**Kick-off: frame kit for a 2.5-inch cinewhoop**

Hobby pilots and small film crews fly cameras close to people, furniture and walls. They want a bare frame kit for a small camera quadcopter with guarded propellers, a cinewhoop. They fit their own motors, electronics, cameras and battery.

We plan 2,000 kits a year. It is a cheap product. Crashes are routine, so owners must be able to change broken pieces singly with a hex key.

Targets:
- Size: bare frame within 200 wide, 175 long and 40 mm high, to fit a carrying case.
- Mass: 70 g for the frame; about 300 g ready to fly.
- Drive: four 1404 motors of 9 g, each pulling 2.5 N, with M2 holes on circles of 9 to 12 mm and a shaft clip up to 4 mm across. Propellers are 63.5 mm.
- Electronics: 55 g with the flight camera, on boards with M2 holes on 20 or 25.5 mm squares, up to 20 mm high, with a choice of place fore and aft for balance.
- Battery and action camera: 130 g together. The strap is 20 mm wide, the XT30 plug 10 x 5 mm, and the action camera's base has M2 holes on a 32 mm square.
- Flight camera: up to 10 g, 19 to 20 mm wide, 14 mm barrel, two M2 holes a side 6 mm apart; some have one. Tilt is set by hand over at least 50 degrees and reaches 35 above level, whichever way up the craft flies. It must hold its angle and keep motor vibration out of the picture.
- Knocks: no breakage when the 300 g craft meets a wall at 1.4 m/s, side or nose first, or when a thumb presses 30 N on whatever holds the guards in place.
- Use: indoors and dry outdoors. Screws must stay tight under vibration.

Our shop and regular suppliers cover printing, machining, sheet metal, plastic and rubber moulding, casting, circuit-board fabrication and stock hardware.

---

**What a wall does to 300 grams**

Motors, electronics, battery and action camera weigh 36 + 55 + 130 = 221 g, so the frame decides whether the craft stays near 300 g. Flight loads are small: four motors pull 10 N together. The wall governs. Its force depends on the guard's stiffness: F = v√(mk). I estimate 150 N/mm for a guard made of an upper and a lower ring, so F = 1.4 x √(0.3 x 150,000) = 300 N, with 2 mm of give. A softer guard lowers the force but lets the wall push it into the blades.

**Four rotors and a deck inside the case**

I put the rotors 99 mm apart across the craft and 75.5 mm fore and aft. Front and rear guards, 75.6 mm outside, then just merge, and 23.4 mm stays free between left and right for a deck.

A square of 99 mm would be 176.5 mm long over its guards and screw lobes, beyond the 175 limit before a camera is added. A square of 75.5 mm fits easily, but a board moved 25.5 mm forward would have screws 25 mm from a rotor axis, under the blades.

**Two flat rings instead of a duct**

A moulded duct guards well, but it needs a large tool that 2,000 cheap kits a year must pay for, and one crack scraps it. A single flat ring is the lightest choice. At half the stiffness it would take 1.4 x √(0.3 x 75,000) = 210 N alone, against 150 N for each of two.

So there are two guard plates, 25 mm apart on stock aluminium standoffs. The bores are 67.5 mm, which leaves 2 mm round the blades. The ring is 4.05 mm wide and 1.5 mm thick. A free ring squeezed by 150 N would see 0.318 x 150 x 35.8 / 4.1 = 416 MPa, too much for glass laminate at about 345 MPa. The deck holds the inner side of each ring, and standoffs tie it to its twin. I estimate 270 to 305 MPa for that arrangement, still to be tested.

**Glass laminate, and the grams it costs**

Carbon laminate is the lightest choice, and the stiffest for its weight. It is also much dearer, and its conductive dust is unwelcome where circuit boards are made. FR4, woven glass and epoxy, is cheap, insulates, and lets radio signals through. About 57 g of the frame is laminate; carbon would save some 10 g of that. Aluminium plates would weigh half as much again as FR4 and bring the frame to about 110 g. I take FR4 for now, and the model still has FR4 plates, not carbon ones. It misses the target for mass, so the choice is put to you at the end.

All five flat shapes are drilled and routed from unclad sheet, 1.5 mm for the guards and bottom plate, 2.5 mm for arms and cage. There is no tooling to pay off, and a shape can change overnight. In return, inside corners need radii: 1.1 mm for a 2 mm cutter, down to 0.6 mm where a 1 mm cutter must go.

**Arms that break alone**

Arms cut in one piece with the lower guard would save pieces, but one broken arm would scrap a whole guard plate. Four separate arms cost eight long screws. Each is a V with two struts about 37 mm long, clamped between bottom plate and lower guard. One shape, turned over or half round, serves all corners.

If each strut carries half the thrust, its root sees 1.25 x 37 = 46 N mm, under 10 MPa outside the clamp. Stiffness sets the thickness: 1.5 mm sheet would keep only (1.5/2.5)³ = 22 per cent of it. With a motor on, I estimate the first bending at 250 Hz, so the motors pass through it near 15,000 rpm. Their hover speed has still to be worked out; if it lies there, the arms need another thickness.

The clamp screws are M2 x 10. They cross 1.5 + 2.5 + 1.5 mm and enter the standoffs by 4.5 mm.

**Places for boards, battery and action camera**

The lower guard's deck has diagonal braces with both board patterns at three places, 25.5 mm apart. Neighbouring places share the larger square's holes, so they offer a choice of balance and not three large boards at once.

Board screws go in from below before the deck is clamped. Their heads stay captive in the 2.5 mm gap, and a key reaches them through 2.4 mm holes in the bottom plate. Holes big enough to pass a 3.5 mm head would leave about 0.4 mm beside the cooling slots.

The battery strap runs through two windows in the top plate, round a 27 mm bar. The plug passes an oval of 19 x 10 mm. The strap crosses that oval underneath, so the plug goes through first; the windows are about 32 mm wide at the bar, which lets the strap sit to one side of the lead. The action camera shares two standoff screws and adds two press nuts, at the top plate's tail or the bottom plate's nose. The top plate's nose has plain holes, which need the builder's nuts.

**A camera mount that turns over**

Screwing the camera straight to laminate would pass on vibration and fit only one width. Instead, two cage plates 22 mm apart each hold a silicone insert. The flanges leave 20 mm, and 0.7 mm ribs narrow that to 18.6 mm, so a 19 mm camera is also pinched.

Camera screws run in curved slots of 60 degrees, set 10 degrees off level, which gives 40 degrees one way and 20 the other. The cage has identical tabs top and bottom, so it can be turned over to put the 40 above level for either way of flying.

A 10 g camera with its weight 10 mm from the axis needs 0.01 N m at ten times gravity. The ribs press with an estimated 3 N a side; at 5 mm and a friction of 1, two sides give 0.03 N m before the screws are tightened.

The cage's shoulders are 25.1 mm apart against 25 mm standoffs, so the nose screws nip it and keep it from rattling. With ±0.05 mm on each of these lengths, the nip runs from 0 to 0.2 mm. At 0 nothing clamps the cage, so its shoulders must be drawn slightly prouder.

**Assembly, wires and repair**

1. Press the nuts into the bottom plate, then lay on the arms and the lower guard.
2. Fit the eight clamped standoffs with the long screws, then the ten on the rings.
3. Build the cage with its inserts and two cross standoffs, and set it in its slots. It is nose-heavy and needs a finger until the top plate is on.
4. Press two nuts into the top plate, fit it with eighteen screws, then add the camera screws.

All screws are bought M2 button heads with a locking patch. Motor wires follow the inner strut and come up through the deck's side windows. To change an arm, the owner takes off its motor, removes two clamp screws, eases the others and slides the arm out.

**Check against the brief**

- Size: met. 176.5 mm over the screw lobes, 157 mm from tail lobes to cage, 34.6 mm high over screw heads, or 36.9 mm with the cage turned over, against limits of 200, 175 and 40 mm.
- Frame mass: missed. Top plate 17, lower guard 18, arms 9, bottom plate 8, cage 7, standoffs 10, screws and nuts 11: about 80 g. Carbon for all five flat shapes would bring it to about 80 - 10 = 70 g, with nothing to spare, at a much higher price, with the routing kept away from circuit-board work, and with stiffer guards that raise the force of a knock; a carbon set must be weighed and knock-tested first. Carbon also conducts and blocks radio, so builders would have to insulate their wiring from the plates and keep antennas clear of them.
- Ready to fly: just missed. 221 + 80 = 301 g, before propellers and strap. With carbon it would be about 291 g before them.
- Motors, boards, strap, plug and camera patterns: met. The motor slots span circles of 9 to 12 mm, round a 4.5 mm hole for the 4 mm clip. Height over the deck is 25 mm, and 23.5 mm under the top plate's nuts, for boards up to 20 mm. A thick action camera base needs longer screws than the kit's in the two shared places.
- Tilt: met for cameras with two screws a side, with 55 degrees for a 14 mm barrel, up to 40 above level. Cameras with one screw turn about a point 5 to 8 mm further back, where a 14 mm barrel that reaches the cross standoffs has 46 degrees at most: missed, against 50. Those standoffs must move apart, and the range is then to be tested. Turning the cage over means taking off the top plate.
- Holding the angle and damping vibration: to be tested.
- Side knock: to be tested. The margin is small, and smaller where stress crosses the weave diagonally. The ring's 2 mm of give just reaches the blade circle. At the top plate's two nut lobes the gap in plan is only 1 mm. Before release, the stress across the weave must be worked out, and unless the blades' height is shown to clear both plates, the rings must grow both inside and outside, and the rotors must move away from the nut lobes.
- Nose knock: to be tested. The cage touches first, 4 mm ahead of the guards, and if it is stiffer than they are the force exceeds 300 N. Its stiffness and stress are to be calculated first.
- Thumb: met. 30 x 25 / 4 = 188 N mm on a 3.5 mm standoff is 45 MPa, far below yield for 6061-T6 at about 275 MPa, and each guard plate takes only 15 N of it.
- Screws staying tight: to be tested.
- Indoors and dry outdoors: met, with anodised standoffs, nickel-plated screws and blackened nuts.
- Single spares: met with hex keys. Owners can't press nuts with one, so spare top and bottom plates are sold with their nuts pressed in.
- Cost: not costed. It stays open until suppliers have quoted.

One question for you to settle before release: may this cheap kit weigh 80 g, or is about 70 g worth carbon's price, harder knocks and extra care with wiring and antennas?

design.py (build123d, millimetres) builds the pieces and their assembly, and ends with product, the parts list, where each made piece names the folder of its shop programs.

FILE: design.py
"""Frame kit of a guarded 2.5-inch camera quadcopter. X is the craft's right, Y its nose."""

from math import atan2, cos, degrees, radians, sin, sqrt

from build123d import *


LAMINATE = "FR4"  # woven glass and epoxy without copper
PLATE_T = 1.5  # unclad sheet, ordered in these thicknesses
ARM_T = 2.5
CAGE_T = 2.5
CORNER_R = 1.1  # inside corners for a 2 mm cutter
FINE_R = 0.6  # inside corners for a 1 mm cutter
LEAD_IN = 0.3  # on tabs and plugs
BLEND_R = 2

# Button screws, ISO 7380 form, M2 x 0.4; a locking patch on the thread holds them against vibration
THREAD_D = 2
PITCH = 0.4
HEAD_D = 3.5
HEAD_H = 1.3
HEAD_RIM = 0.3
HEAD_TOP_D = 1.9
KEY_AF = 1.3
KEY_DEPTH = 0.9
SCREW_HOLE = 2.2
PLATE_SCREW_L = 5
CLAMP_SCREW_L = 10
CAGE_SCREW_L = 6
CAMERA_SCREW_L = 6  # 2 to 2.5 of it enters the camera

# Press nuts: broaching nuts KF2-M2, made for glass and epoxy sheet, with their centres 4.2 or more from an edge
NUT_D = 5.56
NUT_H = 1.5
NUT_SHANK_L = 1.5
NUT_CHAMFER = 0.2
NUT_HOLE = 3.75
NUT_GRIP = 0.1

# Standoffs: stock knurled M2 spacers
POST_METAL = "aluminium 6061-T6"
POST_D = 3.5
POST_L = 25
CROSS_L = 22
POST_CHAMFER = 0.15
MOUTH_CHAMFER = 0.1
THREAD_DEPTH = 6  # of full thread; a clamp screw enters 4.5, or 5.4 if it is long and the sheets are thin
CORE_D = THREAD_D - PITCH
CORE_DEPTH = THREAD_DEPTH + 5 * PITCH
DRILL_POINT = 140

# Heights
BOTTOM_Z = HEAD_H
ARM_Z = BOTTOM_Z + PLATE_T
LOWER_Z = ARM_Z + ARM_T
DECK_Z = LOWER_Z + PLATE_T
TOP_Z = DECK_Z + POST_L

# Guards for 63.5 propellers, and the places of the standoffs
ROTOR_X = 99 / 2
ROTOR_Y = 75.5 / 2
GUARD_OD = 75.6
GUARD_ID = 67.5
RING_POST_R = 36.5
RING_POST_ANGLES = (9, 9 + 90)
LOBE_R = 2.7
SIDE_POST_X = 55.4
CENTRE_POST_X = 21.9
CENTRE_POST_Y = 12.75
END_POST_Y = 53.7
ACTION_CAM = 32  # M2 square for an action camera, which shares two standoff screws
END_POST_X = ACTION_CAM / 2
MOUNT_Y = END_POST_Y - ACTION_CAM
NUT_LOBE_R = 4.4
EYE_R = 3  # material round each clamp screw
TAIL_Y = END_POST_Y + EYE_R
NOSE_Y = 62.5
NOSE_RELIEF_R = 3
SCALLOP_R = 11
SCALLOP_DEPTH = 3.5

# Loads in newtons. A wall meets the guards' lobes or the cage plates' fronts, which stand proud of the standoffs.
CRAFT_KG = 0.3  # ready to fly
BUMP_SPEED = 1.4  # m/s: walking pace, or a fall of 100
GUARD_RATE = 150  # N/mm of an upper and a lower ring together
KNOCK = round(BUMP_SPEED * sqrt(CRAFT_KG * GUARD_RATE * 1000), -1)
THUMB = 30  # on the middle of a standoff

# Top deck
RAIL_R = 41.4  # from a rotor to the strap windows
STRAP_BAR = 27
STRAP_WINDOW_Y = 48
STRAP_CORNER_R = 1.4
BROW_R = 50
BROW_SAG = 1
VENT_Y = 0.9
XT30_L = 19  # passage for an XT30 plug
XT30_W = 10
VENT_X = 22.8
VENT_W = 1.9
VENT_L = 16
VENT_PITCH = 3.9
VEE_LEG = 11.5
VEE_ANGLE = 50
VEE_Y = 5
DOT_HOLE = 2.8
DOT = (-VENT_X, -2)

# Lower deck: three places for boards with M2 holes on 20 x 20 and 25.5 x 25.5, on diagonal braces. The builder's board screws
# go into the deck before it is laid on the arms; their heads stay captive over the bottom plate, and are driven through it.
BOARD_SMALL = 20
BOARD_LARGE = 25.5
BRACE_W = 9
BRACE_L = 41
DECK_RAIL_R = 39
SIDE_WINDOW_Y = 7.3
POST_BAR_W = 12.5
END_WINDOW_Y = 50

# Bottom plate
BELLY_W = 31.2
EAR_ANGLE = 42  # of the gussets at the middle ears
END_EAR_ANGLE = 62
BELLY_LOBE_R = 4.7
LOUVRE_L = 20
LOUVRE_W = 5
LOUVRE_PITCH = 9
LOUVRES = 12
SHORT_LOUVRE_L = 16  # the two that end between key holes
KEY_HOLE = 2.4  # under each board screw, for a hexagon key of 1.3 or 1.5

# Arms: M2 motor faces on circles of 9 to 12
THRUST = 2.5  # newtons from each 1404 motor
MOTOR_PCD = (9, 12)
MOTOR_SLOT_W = 2.1
SHAFT_HOLE = 4.5
PAD_LOBE_R = 3.2
PAD_SPAN = 18
STRUT_W = 3  # at the rotor; it widens to the root's eye
STRUT_ROOT_R = 0.8  # for a 1.5 mm cutter
FOOT_L = 3.5  # inner root's reach under the deck

# Cage plates, measured from the middle of the lower tab's shoulder. Tabs and shoulders are alike, so the cage fits either way up.
TAB_L = 5
TAB_PLAY = 0.2  # in the slots of both guard plates
SHEET_TOLERANCE = 0.2  # on the laminate's thickness; the slots and the tabs leave room for it
CAGE_NIP = 0.05  # each shoulder stands proud of the standoffs, so that the nose screws clamp the cage
CAGE_HEEL = 8.7
CAGE_WAIST = 5.7
CAGE_FRONT_R = 20
CAGE_BROW_R = 18
BOSS_R = 2.6
UPPER_CROSS = (22.3, 21.7)
LOWER_CROSS = (13.5, -2.5)
CAGE_SPINE = 5.2
CAGE_WINDOW_TOP = 21.2
CAGE_RIM_R = 9
PIVOT = (15.2, 10.7)

# Camera inserts, for a camera 19 to 20 wide with M2 side holes
CAMERA_W = (19, 20)
FLANGE_T = (CROSS_L - CAMERA_W[1]) / 2
FLANGE_R = 0.5
RIB_NIP = 0.2  # two ribs on each flange press on the narrowest camera; the widest bows the plug outward
RIB_H = (CAMERA_W[1] - CAMERA_W[0]) / 2 + RIB_NIP
RIB_W = 1.2
RIB_R = 0.5
RIB_L = 8
RIB_PITCH = 9.6
INSERT_LEAN = 10
INSERT_CENTRES = 6
INSERT_W = 11.8
FLANGE_W = 15.6
INSERT_GRIP = 0.4  # over its window
NUB_R = 1
NUB_H = 0.8
CAMERA_PCD = 6
SCREW_GRIP = 0.3  # the slots are this much narrower than the screws, which they keep captive
CAMERA_SLOT_W = THREAD_D - SCREW_GRIP
TILT_RANGE = 60
SINGLE_SLOT = (5, 8)  # behind the pivot, for cameras with one screw a side


def polar(centre, radius, angle):
    return (centre[0] + radius * cos(radians(angle)), centre[1] + radius * sin(radians(angle)))


def bearing(start, end):
    return degrees(atan2(end[1] - start[1], end[0] - start[0]))


def crossing(a, radius_a, b, radius_b):
    """The point at these distances from a and b, left of the line from a to b."""
    span = Vector(b) - Vector(a)
    along = (radius_a**2 - radius_b**2 + span.length**2) / (2 * span.length)
    return polar(a, radius_a, bearing(a, b) + degrees(atan2(sqrt(radius_a**2 - along**2), along)))


def pair(x, y):
    return [(-x, y), (x, y)]


def four(x, y):
    return pair(x, y) + pair(x, -y)


def sharp(sketch, near=None, within=0):
    """The sharp corners of a sketch being built: all, or those within a distance of some points."""
    ends = [(edge.position_at(end), edge.tangent_at(end)) for edge in sketch.edges() for end in (0, 1)]
    found = []
    for vertex in sketch.vertices():
        at = Vector(vertex)
        ways = [way for end, way in ends if (end - at).length < 1e-4]
        if abs(ways[0].dot(ways[1])) < 0.9999 and (near is None or any((at - Vector(p)).length < within for p in near)):
            found.append(vertex)
    return found


ON_BASE = (Align.CENTER, Align.CENTER, Align.MIN)
ROTOR = (ROTOR_X, ROTOR_Y)
ROTORS = four(*ROTOR)
LOBE_POSTS = [p for angle in RING_POST_ANGLES for p in four(*polar(ROTOR, RING_POST_R, angle))]
RING_POSTS = LOBE_POSTS + pair(SIDE_POST_X, 0)
CLAMP_POSTS = four(CENTRE_POST_X, CENTRE_POST_Y) + four(END_POST_X, END_POST_Y)
POSTS = CLAMP_POSTS + RING_POSTS
REAR_MOUNTS = pair(END_POST_X, -MOUNT_Y)
FRONT_MOUNTS = pair(END_POST_X, MOUNT_Y)
TABS = pair((CROSS_L + CAGE_T + SHEET_TOLERANCE) / 2, END_POST_Y)
CAGE_FRONT = crossing(LOWER_CROSS, CAGE_FRONT_R - BOSS_R, UPPER_CROSS, CAGE_FRONT_R - BOSS_R)  # centre of the plates' front edge
ARM_ROOTS = [(CENTRE_POST_X - ROTOR_X, CENTRE_POST_Y - ROTOR_Y), (END_POST_X - ROTOR_X, END_POST_Y - ROTOR_Y)]
BOARD_PLACES = (-BOARD_LARGE, 0, BOARD_LARGE)
BOARD_HOLES = sorted({(x, y + place) for place in BOARD_PLACES for side in (BOARD_SMALL, BOARD_LARGE) for x, y in four(side / 2, side / 2)})


def guard_outline():
    """Four discs with screw lobes, joined by the deck, the tail bar and the nose tongue."""
    reach = GUARD_OD / 2 + NOSE_RELIEF_R
    relief = (ROTOR_X - sqrt(reach**2 - (NOSE_Y - ROTOR_Y) ** 2), NOSE_Y)
    with BuildSketch() as outline:
        with Locations(*ROTORS):
            Circle(GUARD_OD / 2)
        with Locations((0, -TAIL_Y)):
            Rectangle(2 * ROTOR_X, TAIL_Y + ROTOR_Y, align=(Align.CENTER, Align.MIN))
        with BuildLine():
            root = polar(ROTOR, GUARD_OD / 2, bearing(ROTOR, relief))
            tip = (relief[0] - NOSE_RELIEF_R, NOSE_Y)
            Polyline((0, ROTOR_Y), ROTOR, root)
            RadiusArc(root, tip, NOSE_RELIEF_R)
            Line(tip, (0, NOSE_Y))
            mirror(about=Plane.YZ)
        make_face()
        with Locations((0, NOSE_Y - SCALLOP_DEPTH + SCALLOP_R)):
            Circle(SCALLOP_R, mode=Mode.SUBTRACT)
        with Locations(*LOBE_POSTS):
            Circle(LOBE_R)
        fillet(sharp(outline, pair(*tip), CORNER_R), FINE_R)
        fillet(sharp(outline), BLEND_R)
    return outline.sketch


def tab_slots():
    """Slots for the cage's tabs, with relieved corners."""
    width, length = CAGE_T + SHEET_TOLERANCE + TAB_PLAY, TAB_L + TAB_PLAY - 2 * FINE_R
    with BuildSketch() as slots:
        with Locations(*TABS):
            Rectangle(width, length)
            with GridLocations(0, length, 1, 2):
                SlotCenterToCenter(CAGE_T, 2 * FINE_R)
    return slots.sketch


def make_top_plate():
    with BuildPart() as plate:
        extrude(guard_outline(), PLATE_T)
        with Locations(*pair(*ROTOR)):
            Hole(GUARD_ID / 2)
        with BuildSketch():  # the rear bores leave a lobe round each press nut
            with Locations(*pair(ROTOR_X, -ROTOR_Y)):
                Circle(GUARD_ID / 2 - BLEND_R)
            with Locations(*REAR_MOUNTS):
                Circle(NUT_LOBE_R + BLEND_R, mode=Mode.SUBTRACT)
            offset(amount=BLEND_R)
        extrude(amount=PLATE_T, mode=Mode.SUBTRACT)
        extrude(tab_slots(), PLATE_T, mode=Mode.SUBTRACT)
        with BuildSketch() as windows:  # for the battery strap
            Rectangle(2 * CENTRE_POST_X, 2 * STRAP_WINDOW_Y)
            Rectangle(2 * CENTRE_POST_X, STRAP_BAR, mode=Mode.SUBTRACT)
            with Locations(*ROTORS):
                Circle(RAIL_R, mode=Mode.SUBTRACT)
            with Locations((0, STRAP_WINDOW_Y - BROW_SAG + BROW_R)):
                Circle(BROW_R, mode=Mode.SUBTRACT)
            fillet(sharp(windows), STRAP_CORNER_R)
        extrude(amount=PLATE_T, mode=Mode.SUBTRACT)
        with BuildSketch():  # here a vee, the plug's oval and three plain slots
            with Locations((0, VENT_Y)):
                SlotOverall(XT30_L, XT30_W)
            with Locations((VENT_X, VENT_Y)), GridLocations(0, VENT_PITCH, 1, 3):
                SlotOverall(VENT_L, VENT_W)
            apex = (-VENT_X, VEE_Y)
            for angle in (-VEE_ANGLE, 180 + VEE_ANGLE):
                with Locations(polar(apex, VEE_LEG / 2, angle)):
                    SlotCenterToCenter(VEE_LEG, VENT_W, rotation=angle)
        extrude(amount=PLATE_T, mode=Mode.SUBTRACT)
        with Locations(*POSTS, *FRONT_MOUNTS):
            Hole(SCREW_HOLE / 2)
        with Locations(*REAR_MOUNTS):
            Hole(NUT_HOLE / 2)
        with Locations(DOT):
            Hole(DOT_HOLE / 2)
    return plate.part


def make_lower_guard():
    with BuildPart() as plate:
        extrude(guard_outline(), PLATE_T)
        with Locations(*ROTORS):
            Hole(GUARD_ID / 2)
        extrude(tab_slots(), PLATE_T, mode=Mode.SUBTRACT)
        with BuildSketch() as windows:  # what the braces and rails leave open
            Rectangle(2 * ROTOR_X, 2 * END_WINDOW_Y)
            with Locations(*ROTORS):
                Circle(DECK_RAIL_R, mode=Mode.SUBTRACT)
            with Locations(*[(0, y) for y in BOARD_PLACES]):
                for angle in (45, -45):
                    Rectangle(BRACE_L, BRACE_W, rotation=angle, mode=Mode.SUBTRACT)
            with Locations(*four(CENTRE_POST_X, SIDE_WINDOW_Y + POST_BAR_W / 2)):
                Rectangle(BOARD_LARGE, POST_BAR_W, mode=Mode.SUBTRACT)
            fillet(sharp(windows), CORNER_R)
        extrude(amount=PLATE_T, mode=Mode.SUBTRACT)
        with Locations(*POSTS, *BOARD_HOLES):
            Hole(SCREW_HOLE / 2)
    return plate.part


def ear_bar(x, y, angle, way):
    """A bar through two clamp screws, with gussets that run back to the belly toward +Y (way 1) or -Y (way -1)."""
    start = polar((x, y), EYE_R, way * (90 - angle))
    end = polar(start, (start[0] - BELLY_W / 2) / cos(radians(angle)), way * (180 - angle))
    half = [(x, y), start, end]
    with BuildSketch() as bar:
        with Locations((0, y)):
            SlotCenterToCenter(2 * x, 2 * EYE_R)
        Polygon(*(half + [(-u, v) for u, v in reversed(half)])[::way], align=None)
    return bar.sketch


def make_bottom_plate():
    with BuildPart() as plate:
        with BuildSketch() as outline:
            Rectangle(BELLY_W, 2 * TAIL_Y)
            for way in (1, -1):
                add(ear_bar(CENTRE_POST_X, way * CENTRE_POST_Y, EAR_ANGLE, way))
                add(ear_bar(END_POST_X, way * END_POST_Y, END_EAR_ANGLE, -way))
            with Locations(*FRONT_MOUNTS):
                Circle(BELLY_LOBE_R)
            fillet(sharp(outline), BLEND_R)
        extrude(amount=PLATE_T)
        with BuildSketch():  # cooling slots, which also take a strap
            for place in GridLocations(0, LOUVRE_PITCH, 1, LOUVRES).local_locations:
                between_holes = abs(abs(place.position.Y) - BOARD_LARGE / 2) < LOUVRE_W / 2
                with Locations(place):
                    SlotOverall(SHORT_LOUVRE_L if between_holes else LOUVRE_L, LOUVRE_W)
        extrude(amount=PLATE_T, mode=Mode.SUBTRACT)
        with Locations(*BOARD_HOLES):
            Hole(KEY_HOLE / 2)
        with Locations(*CLAMP_POSTS):
            Hole(SCREW_HOLE / 2)
        with Locations(*FRONT_MOUNTS):
            Hole(NUT_HOLE / 2)
    return plate.part


def make_arm():
    """The front right arm, about its rotor. Turned over or half round, it serves the other corners."""
    inner = ARM_ROOTS[0]
    with BuildPart() as arm:
        with BuildSketch():
            for root in ARM_ROOTS:  # each strut ends in an eye between the plates
                way = bearing((0, 0), root)
                flare = degrees(atan2(EYE_R - STRUT_W / 2, Vector(root).length))
                with BuildLine():
                    left, right = polar(root, EYE_R, way + 90 + flare), polar(root, EYE_R, way - 90 - flare)
                    Polyline(left, polar((0, 0), STRUT_W / 2, way + 90 + flare), polar((0, 0), STRUT_W / 2, way - 90 - flare), right)
                    ThreePointArc(right, polar(root, EYE_R, way), left)
                make_face()
            with Locations((inner[0] - FOOT_L / 2, inner[1])):
                SlotCenterToCenter(FOOT_L, 2 * EYE_R)
            with BuildSketch(mode=Mode.PRIVATE) as pad:
                for angle in (0, 90):
                    SlotOverall(PAD_SPAN, 2 * PAD_LOBE_R, rotation=angle)
                fillet(sharp(pad), BLEND_R)
            add(pad.sketch)
            offset(amount=STRUT_ROOT_R)  # out and back: rounds the roots of the struts
            offset(amount=-STRUT_ROOT_R)
        extrude(amount=ARM_T)
        with BuildSketch():
            with PolarLocations(sum(MOTOR_PCD) / 4, 4):
                SlotCenterToCenter((MOTOR_PCD[1] - MOTOR_PCD[0]) / 2, MOTOR_SLOT_W)
        extrude(amount=ARM_T, mode=Mode.SUBTRACT)
        Hole(SHAFT_HOLE / 2)
        with Locations(*ARM_ROOTS):
            Hole(SCREW_HOLE / 2)
    return arm.part


def insert_seat(grip=0):
    """The oval with four nubs that keys an insert, about the tilt axis."""
    length = INSERT_CENTRES + INSERT_W
    with BuildSketch() as seat:
        with Locations((-INSERT_CENTRES / 2, 0)):
            SlotCenterToCenter(INSERT_CENTRES, INSERT_W + grip)
            across, along = INSERT_W / 2 + NUB_R - NUB_H, length / 2 + NUB_R - NUB_H
            with Locations((0, across), (0, -across), *pair(along, 0)):
                Circle(NUB_R - grip / 2, mode=Mode.SUBTRACT)
        fillet(sharp(seat), FINE_R + grip / 2)
    return seat.sketch


def make_cage_plate():
    tongue = NOSE_Y - END_POST_Y
    chin = (tongue + TAB_PLAY, -PLATE_T)
    base, crown = -CAGE_NIP, POST_L + CAGE_NIP
    toe = SHEET_TOLERANCE - PLATE_T
    peak = POST_L - toe
    brow = crossing((tongue, crown), CAGE_BROW_R, UPPER_CROSS, CAGE_BROW_R + BOSS_R)
    back = [(-CAGE_HEEL, crown), (-CAGE_WAIST, POST_L / 2), (-CAGE_HEEL, base)]
    with BuildPart() as plate:
        with BuildSketch() as outline:
            with BuildLine():
                throat = crossing(LOWER_CROSS, BOSS_R, chin, sqrt((Vector(LOWER_CROSS) - Vector(chin)).length ** 2 - BOSS_R**2))
                low, high = (polar(boss, BOSS_R, bearing(CAGE_FRONT, boss)) for boss in (LOWER_CROSS, UPPER_CROSS))
                crest = polar(UPPER_CROSS, BOSS_R, bearing(UPPER_CROSS, brow))
                Polyline(back[-1], (chin[0], base), chin, throat)
                RadiusArc(throat, low, -BOSS_R)
                RadiusArc(low, high, -CAGE_FRONT_R)
                RadiusArc(high, crest, -BOSS_R)
                RadiusArc(crest, (tongue, crown), CAGE_BROW_R)
                Line((tongue, crown), back[0])
                spine = ThreePointArc(*back)
            make_face()
            with Locations((0, toe)):  # both tabs
                Rectangle(TAB_L, peak - toe, align=(Align.CENTER, Align.MIN))
            chamfer(sharp(outline, pair(TAB_L / 2, toe) + pair(TAB_L / 2, peak), LEAD_IN), LEAD_IN)
            with Locations(*pair(TAB_L / 2 + FINE_R, base), *pair(TAB_L / 2 + FINE_R, crown), (chin[0] - FINE_R, base)):  # corner reliefs
                Circle(FINE_R, mode=Mode.SUBTRACT)
        extrude(amount=CAGE_T)
        extrude(Pos(PIVOT) * Rot(Z=-INSERT_LEAN) * insert_seat(), CAGE_T, mode=Mode.SUBTRACT)
        with BuildSketch() as window:  # between the spine and the insert's rim, with rounded tips
            rim = polar(PIVOT, INSERT_CENTRES, 180 - INSERT_LEAN)
            hub, spine_r = tuple(spine.arc_center)[:2], spine.radius + CAGE_SPINE
            lower_tip = crossing(hub, spine_r + FINE_R, rim, CAGE_RIM_R + FINE_R)
            rise = CAGE_WINDOW_TOP - FINE_R - rim[1]
            upper_tip = (rim[0] - sqrt((CAGE_RIM_R + FINE_R) ** 2 - rise**2), rim[1] + rise)
            with BuildLine():
                corner = (hub[0] + sqrt(spine_r**2 - (CAGE_WINDOW_TOP - hub[1]) ** 2), CAGE_WINDOW_TOP)
                rim_low, rim_high = (polar(rim, CAGE_RIM_R, bearing(rim, tip)) for tip in (lower_tip, upper_tip))
                spine_low = polar(hub, spine_r, bearing(hub, lower_tip))
                RadiusArc(corner, spine_low, spine_r)
                RadiusArc(spine_low, rim_low, -FINE_R)
                RadiusArc(rim_low, rim_high, CAGE_RIM_R)
                RadiusArc(rim_high, (upper_tip[0], CAGE_WINDOW_TOP), -FINE_R)
                Line((upper_tip[0], CAGE_WINDOW_TOP), corner)
            make_face()
            fillet(sharp(window), FINE_R)
        extrude(amount=CAGE_T, mode=Mode.SUBTRACT)
        with Locations(UPPER_CROSS, LOWER_CROSS):
            Hole(SCREW_HOLE / 2)
    return plate.part


def make_camera_insert():
    """Silicone plug about the tilt axis; its flange lies below z = 0."""
    with BuildPart() as insert:
        extrude(insert_seat(INSERT_GRIP), CAGE_T)
        chamfer(insert.edges().group_by(Axis.Z)[-1], LEAD_IN)
        with BuildSketch() as flange:
            with Locations((-INSERT_CENTRES / 2, 0)):
                SlotCenterToCenter(INSERT_CENTRES, FLANGE_W)
                with GridLocations(0, FLANGE_W, 1, 2):
                    Circle(NUB_R, mode=Mode.SUBTRACT)
            fillet(sharp(flange), FINE_R)
        extrude(amount=-FLANGE_T)
        fillet(insert.edges().group_by(Axis.Z)[0], FLANGE_R)
        with BuildSketch(Plane.XY.offset(-FLANGE_T)):
            with Locations((-INSERT_CENTRES / 2, 0)), GridLocations(0, RIB_PITCH, 1, 2):
                SlotOverall(RIB_L, RIB_W)
        extrude(amount=-RIB_H)
        fillet(insert.edges().group_by(Axis.Z)[0], RIB_R)
        with BuildSketch():
            span = TILT_RANGE + degrees(SCREW_GRIP / (CAMERA_PCD / 2))  # the shanks meet the slots' ends at both ends of the range
            for middle in (90, 270):
                SlotArc(CenterArc((0, 0), CAMERA_PCD / 2, middle - span / 2, span, mode=Mode.PRIVATE), CAMERA_SLOT_W)
            with Locations((-sum(SINGLE_SLOT) / 2, 0)):
                SlotCenterToCenter(SINGLE_SLOT[1] - SINGLE_SLOT[0], CAMERA_SLOT_W)
        extrude(amount=CAGE_T, both=True, mode=Mode.SUBTRACT)
    return insert.part


def make_standoff(length=POST_L):
    """Round standoff, tapped M2 at both ends."""
    point = CORE_D / 2 * cos(radians(DRILL_POINT / 2)) / sin(radians(DRILL_POINT / 2))
    with BuildPart() as post:
        Cylinder(POST_D / 2, length, align=ON_BASE)  # its fine diamond knurl is drawn plain
        chamfer(post.edges().filter_by(GeomType.CIRCLE), POST_CHAMFER)
        with BuildSketch(Plane.XZ):
            mouth = [(0, 0), (THREAD_D / 2 + MOUTH_CHAMFER, 0), (THREAD_D / 2, MOUTH_CHAMFER)]
            Polygon(*mouth, (THREAD_D / 2, THREAD_DEPTH), (CORE_D / 2, THREAD_DEPTH), (CORE_D / 2, CORE_DEPTH), (0, CORE_DEPTH + point), align=None)
        hole = revolve(axis=Axis.Z, mode=Mode.PRIVATE)
        add(hole, mode=Mode.SUBTRACT)
        mirror(hole, Plane.XY.offset(length / 2), mode=Mode.SUBTRACT)
    return post.part


def make_cross_standoff():
    return make_standoff(CROSS_L)


def make_screw(length):
    with BuildPart() as screw:
        with BuildSketch(Plane.XZ):
            with BuildLine():
                Polyline((HEAD_TOP_D / 2, HEAD_H), (0, HEAD_H), (0, -length), (CORE_D / 2, -length), (THREAD_D / 2, PITCH / 2 - length), (THREAD_D / 2, 0), (HEAD_D / 2, 0), (HEAD_D / 2, HEAD_RIM))
                RadiusArc((HEAD_D / 2, HEAD_RIM), (HEAD_TOP_D / 2, HEAD_H), -HEAD_D / 2)
            make_face()
        revolve(axis=Axis.Z)
        with BuildSketch(Plane.XY.offset(HEAD_H)):
            RegularPolygon(KEY_AF / 2, 6, major_radius=False)
        extrude(amount=-KEY_DEPTH, mode=Mode.SUBTRACT)
    return screw.part


def make_press_nut():
    with BuildPart() as nut:
        Cylinder(NUT_D / 2, NUT_H, align=ON_BASE)
        chamfer(nut.edges().sort_by(Axis.Z)[-1], NUT_CHAMFER)
        Cylinder((NUT_HOLE + NUT_GRIP) / 2, NUT_SHANK_L, align=(Align.CENTER, Align.CENTER, Align.MAX))
        chamfer(nut.edges().sort_by(Axis.Z)[0], NUT_CHAMFER)
        Hole(THREAD_D / 2)
    return nut.part


if __name__ == "__main__":
    arm, cage_plate, insert = make_arm(), make_cage_plate(), make_camera_insert()
    standoff, cross_standoff, nut = make_standoff(), make_cross_standoff(), make_press_nut()
    plate_screw, clamp_screw = make_screw(PLATE_SCREW_L), make_screw(CLAMP_SCREW_L)
    cage_screw, camera_screw = make_screw(CAGE_SCREW_L), make_screw(CAMERA_SCREW_L)

    over = Rot(X=180)
    cage = Plane.YZ.location * Pos(END_POST_Y, DECK_Z)  # the cage plates' plane; its z is the craft's right
    sides = (over, Location())  # left, right
    inserts = [cage * Pos(PIVOT) * Rot(Z=-INSERT_LEAN) * side * Pos(Z=CROSS_L / 2) for side in sides]
    # The right-hand camera screws stand in line with the left-hand ones, as one camera needs, and not at the slots' other ends
    camera_holes = [Pos(polar((0, 0), CAMERA_PCD / 2, middle - TILT_RANGE / 2)) for middle in (90, 270)]
    cage_face = Pos(Z=CROSS_L / 2 + CAGE_T)

    assembly = Compound(children=[
        Pos(Z=BOTTOM_Z) * make_bottom_plate(),  # Bottom plate-1
        Pos(-ROTOR_X, ROTOR_Y, LOWER_Z) * Rot(Y=180) * arm,  # Arm-1
        Pos(ROTOR_X, ROTOR_Y, ARM_Z) * arm,  # Arm-2
        Pos(-ROTOR_X, -ROTOR_Y, ARM_Z) * Rot(Z=180) * arm,  # Arm-3
        Pos(ROTOR_X, -ROTOR_Y, LOWER_Z) * over * arm,  # Arm-4
        Pos(Z=LOWER_Z) * make_lower_guard(),  # Lower guard-1
        Pos(Z=TOP_Z) * make_top_plate(),  # Top plate-1
        *[Pos(x, y, DECK_Z) * standoff for x, y in POSTS],  # Standoff
        *[Pos(x, y, BOTTOM_Z) * over * clamp_screw for x, y in CLAMP_POSTS],  # Clamp screw
        *[Pos(x, y, LOWER_Z) * over * plate_screw for x, y in RING_POSTS],  # Plate screw
        *[Pos(x, y, TOP_Z + PLATE_T) * plate_screw for x, y in POSTS],  # Plate screw
        *[Pos(x, y, ARM_Z) * nut for x, y in FRONT_MOUNTS],  # Press nut
        *[Pos(x, y, TOP_Z) * over * nut for x, y in REAR_MOUNTS],  # Press nut
        *[cage * Pos(Z=z) * cage_plate for z in (-CROSS_L / 2 - CAGE_T, CROSS_L / 2)],  # Cage plate
        *[place * insert for place in inserts],  # Camera insert
        *[cage * Pos(*boss, -CROSS_L / 2) * cross_standoff for boss in (UPPER_CROSS, LOWER_CROSS)],  # Cross standoff
        *[cage * Pos(boss) * side * cage_face * cage_screw for side in sides for boss in (UPPER_CROSS, LOWER_CROSS)],  # Cage screw
        *[cage * Pos(PIVOT) * Rot(Z=-INSERT_LEAN) * hole * side * cage_face * camera_screw for side in sides for hole in camera_holes],  # Camera screw
    ])

    def copies(name, first, last):
        return [f"{name}-{k}" for k in range(first, last + 1)]

    def put(names, way, travel=15):
        return {"put": names, "from": way, "travel": travel}

    def button_screw(length):
        thread = {"male": True, "d": THREAD_D, "pitch": PITCH, "from": [0, 0, 0], "to": [0, 0, -length]}
        return {"bought": f"button head socket screw M2 x {length} with locking patch", "material": "bolt steel 23MnB4", "finish": "nickel", "threads": [thread]}

    def stock_standoff(length):
        ends = ((0, THREAD_DEPTH), (length, length - THREAD_DEPTH))
        return {"bought": f"knurled round standoff M2 x {length}, {POST_D} across, {THREAD_DEPTH} of full thread at each end",
                "material": POST_METAL, "finish": "#5a5a5c anodised aluminium",
                "threads": [{"male": False, "d": THREAD_D, "pitch": PITCH, "from": [0, 0, a], "to": [0, 0, b]} for a, b in ends]}

    up, down, left, right, aft = [0, 0, 1], [0, 0, -1], [-1, 0, 0], [1, 0, 0], [0, -1, 0]
    sheet = {"material": LAMINATE, "finish": "#5e5e5e plastic"}
    lobe = polar(LOBE_POSTS[1], LOBE_R, 0)
    nose = polar(CAGE_FRONT, CAGE_FRONT_R, 0)
    product = {
        "name": "Cinewhoop frame kit, 2.5 inch",
        "yearly": 2000,
        "pieces": {
            "Bottom plate": {"folder": "bottom_plate", **sheet},
            "Arm": {"folder": "arm", **sheet},
            "Lower guard": {"folder": "lower_guard", **sheet},
            "Top plate": {"folder": "top_plate", **sheet},
            "Cage plate": {"folder": "cage_plate", **sheet},
            "Camera insert": {"folder": "camera_insert", "material": "silicone", "finish": "#464646 rubber"},
            "Standoff": stock_standoff(POST_L),
            "Cross standoff": stock_standoff(CROSS_L),
            "Plate screw": button_screw(PLATE_SCREW_L),
            "Clamp screw": button_screw(CLAMP_SCREW_L),
            "Cage screw": button_screw(CAGE_SCREW_L),
            "Camera screw": {**button_screw(CAMERA_SCREW_L), "hosted": True},
            "Press nut": {"bought": "knurled broaching press nut KF2-M2", "material": "free-cutting steel 11SMnPb30", "finish": "blackened steel",
                          "threads": [{"male": False, "d": THREAD_D, "pitch": PITCH, "from": [0, 0, NUT_H], "to": [0, 0, -NUT_SHANK_L]}]},
        },
        # Motors, propellers, boards, camera, wiring and battery are the builder's: the kit has no drives or cables.
        "part_of": "camera quadcopter",
        # The body "camera" is only the four screws: the builder's camera joins them and is not drawn
        "bodies": {"frame": ["Bottom plate-1"], "camera": copies("Camera screw", 1, 4)},
        "joins": [
            *[[name, "Bottom plate-1", "press"] for name in copies("Press nut", 1, 2)],
            *[[name, "Top plate-1", "press"] for name in copies("Press nut", 3, 4)],
            *[[f"Camera insert-{k}", f"Cage plate-{k}", "press"] for k in (1, 2)],
        ],
        # The silicone grips the shanks, and is squeezed between heads and camera once that is fitted. As drawn, the lens looks from
        # 40 below level to 20 above (15 with a barrel of 14): the cage is set for flight as a pusher, bottom plate up. For flight with
        # the top plate up, the cage is turned over in its slots. Either way the lens then reaches 40 above level.
        "joints": [{"name": "camera tilt", "type": "hinge", "on": "frame", "moves": "camera", "at": [0, END_POST_Y + PIVOT[0], DECK_Z + PIVOT[1]],
                    "axis": [1, 0, 0], "range": [0, TILT_RANGE], "holds_by": ["Camera screw-1", "Camera insert-1"]}],
        # The stops are the silicone slots' ends, which give under force and spring back
        "stops": [{"joint": "camera tilt", "at": end, "between": ["Camera screw-1", "Camera insert-1"]} for end in (0, TILT_RANGE)],
        "order": [
            {"put": ["Bottom plate-1"]},
            put(copies("Press nut", 1, 2), up),
            put(copies("Arm", 1, 4), up),
            put(["Lower guard-1"], up),
            put(copies("Standoff", 1, len(CLAMP_POSTS)), up),
            put(copies("Clamp screw", 1, len(CLAMP_POSTS)), down),
            put(copies("Standoff", len(CLAMP_POSTS) + 1, len(POSTS)), up),
            put(copies("Plate screw", 1, len(RING_POSTS)), down),
            {"group": "right cheek", "steps": [{"put": ["Cage plate-2"]}, put(["Camera insert-2"], left)]},
            {"group": "cage", "steps": [
                {"put": ["Cage plate-1"]},
                put(["Camera insert-1"], right),
                put(copies("Cross standoff", 1, 2), right),
                put(copies("Cage screw", 1, 2), left),
                put(["@right cheek"], right),
                put(copies("Cage screw", 3, 4), right),
            ]},
            put(["@cage"], up, 40),  # nose-heavy: it is steadied until the top plate is on
            {"group": "top", "steps": [{"put": ["Top plate-1"]}, put(copies("Press nut", 3, 4), down)]},
            put(["@top"], up),
            put(copies("Plate screw", len(RING_POSTS) + 1, len(RING_POSTS) + len(POSTS)), up),
            put(copies("Camera screw", 1, 2), left),
            put(copies("Camera screw", 3, 4), right),
        ],
        "show": [
            {"move": {"camera tilt": TILT_RANGE}, "seconds": 2},
            {"move": {"camera tilt": TILT_RANGE / 2}, "seconds": 1.5},
            {"move": {"camera tilt": TILT_RANGE * 3 / 4}, "seconds": 1},
            {"move": {"camera tilt": 0}, "seconds": 1.5},
        ],
        "tools": [
            {"on": "Top plate-1", "at": [0, 0, TOP_Z + PLATE_T], "payload_kg": 0.13},  # battery and action camera
            {"on": "Lower guard-1", "at": [0, 0, DECK_Z], "payload_kg": 0.055},  # controller and video unit
        ],
        "carries": [{"on": ["Top plate-1"], "newtons": 4 * THRUST}],
        "spec": {
            "grams": 70,
            "size": [175, None, None],
            "mates": [["Lower guard-1", f"holes {BOARD_SMALL}"], ["Lower guard-1", f"holes {BOARD_LARGE}"], ["Top plate-1", f"holes {ACTION_CAM}"]],
            "loads": [
                *[{"on": name, "newtons": THRUST, "way": up, "at": [x, y, LOWER_Z]} for name, (x, y) in zip(copies("Arm", 1, 4), ROTORS)],
                *[{"on": name, "newtons": KNOCK / 2, "way": left, "at": [*lobe, z + PLATE_T / 2]} for name, z in (("Lower guard-1", LOWER_Z), ("Top plate-1", TOP_Z))],
                *[{"on": name, "newtons": KNOCK / 2, "way": aft, "at": [x, END_POST_Y + nose[0], DECK_Z + nose[1]]} for name, (x, _) in zip(copies("Cage plate", 1, 2), TABS)],
                {"on": f"Standoff-{len(CLAMP_POSTS) + 2}", "newtons": THUMB, "way": left, "at": [*LOBE_POSTS[1], DECK_Z + POST_L / 2]},
                {"on": "Cross standoff-1", "newtons": THUMB, "way": aft, "at": [0, END_POST_Y + UPPER_CROSS[0], DECK_Z + UPPER_CROSS[1]]},
            ],
        },
    }
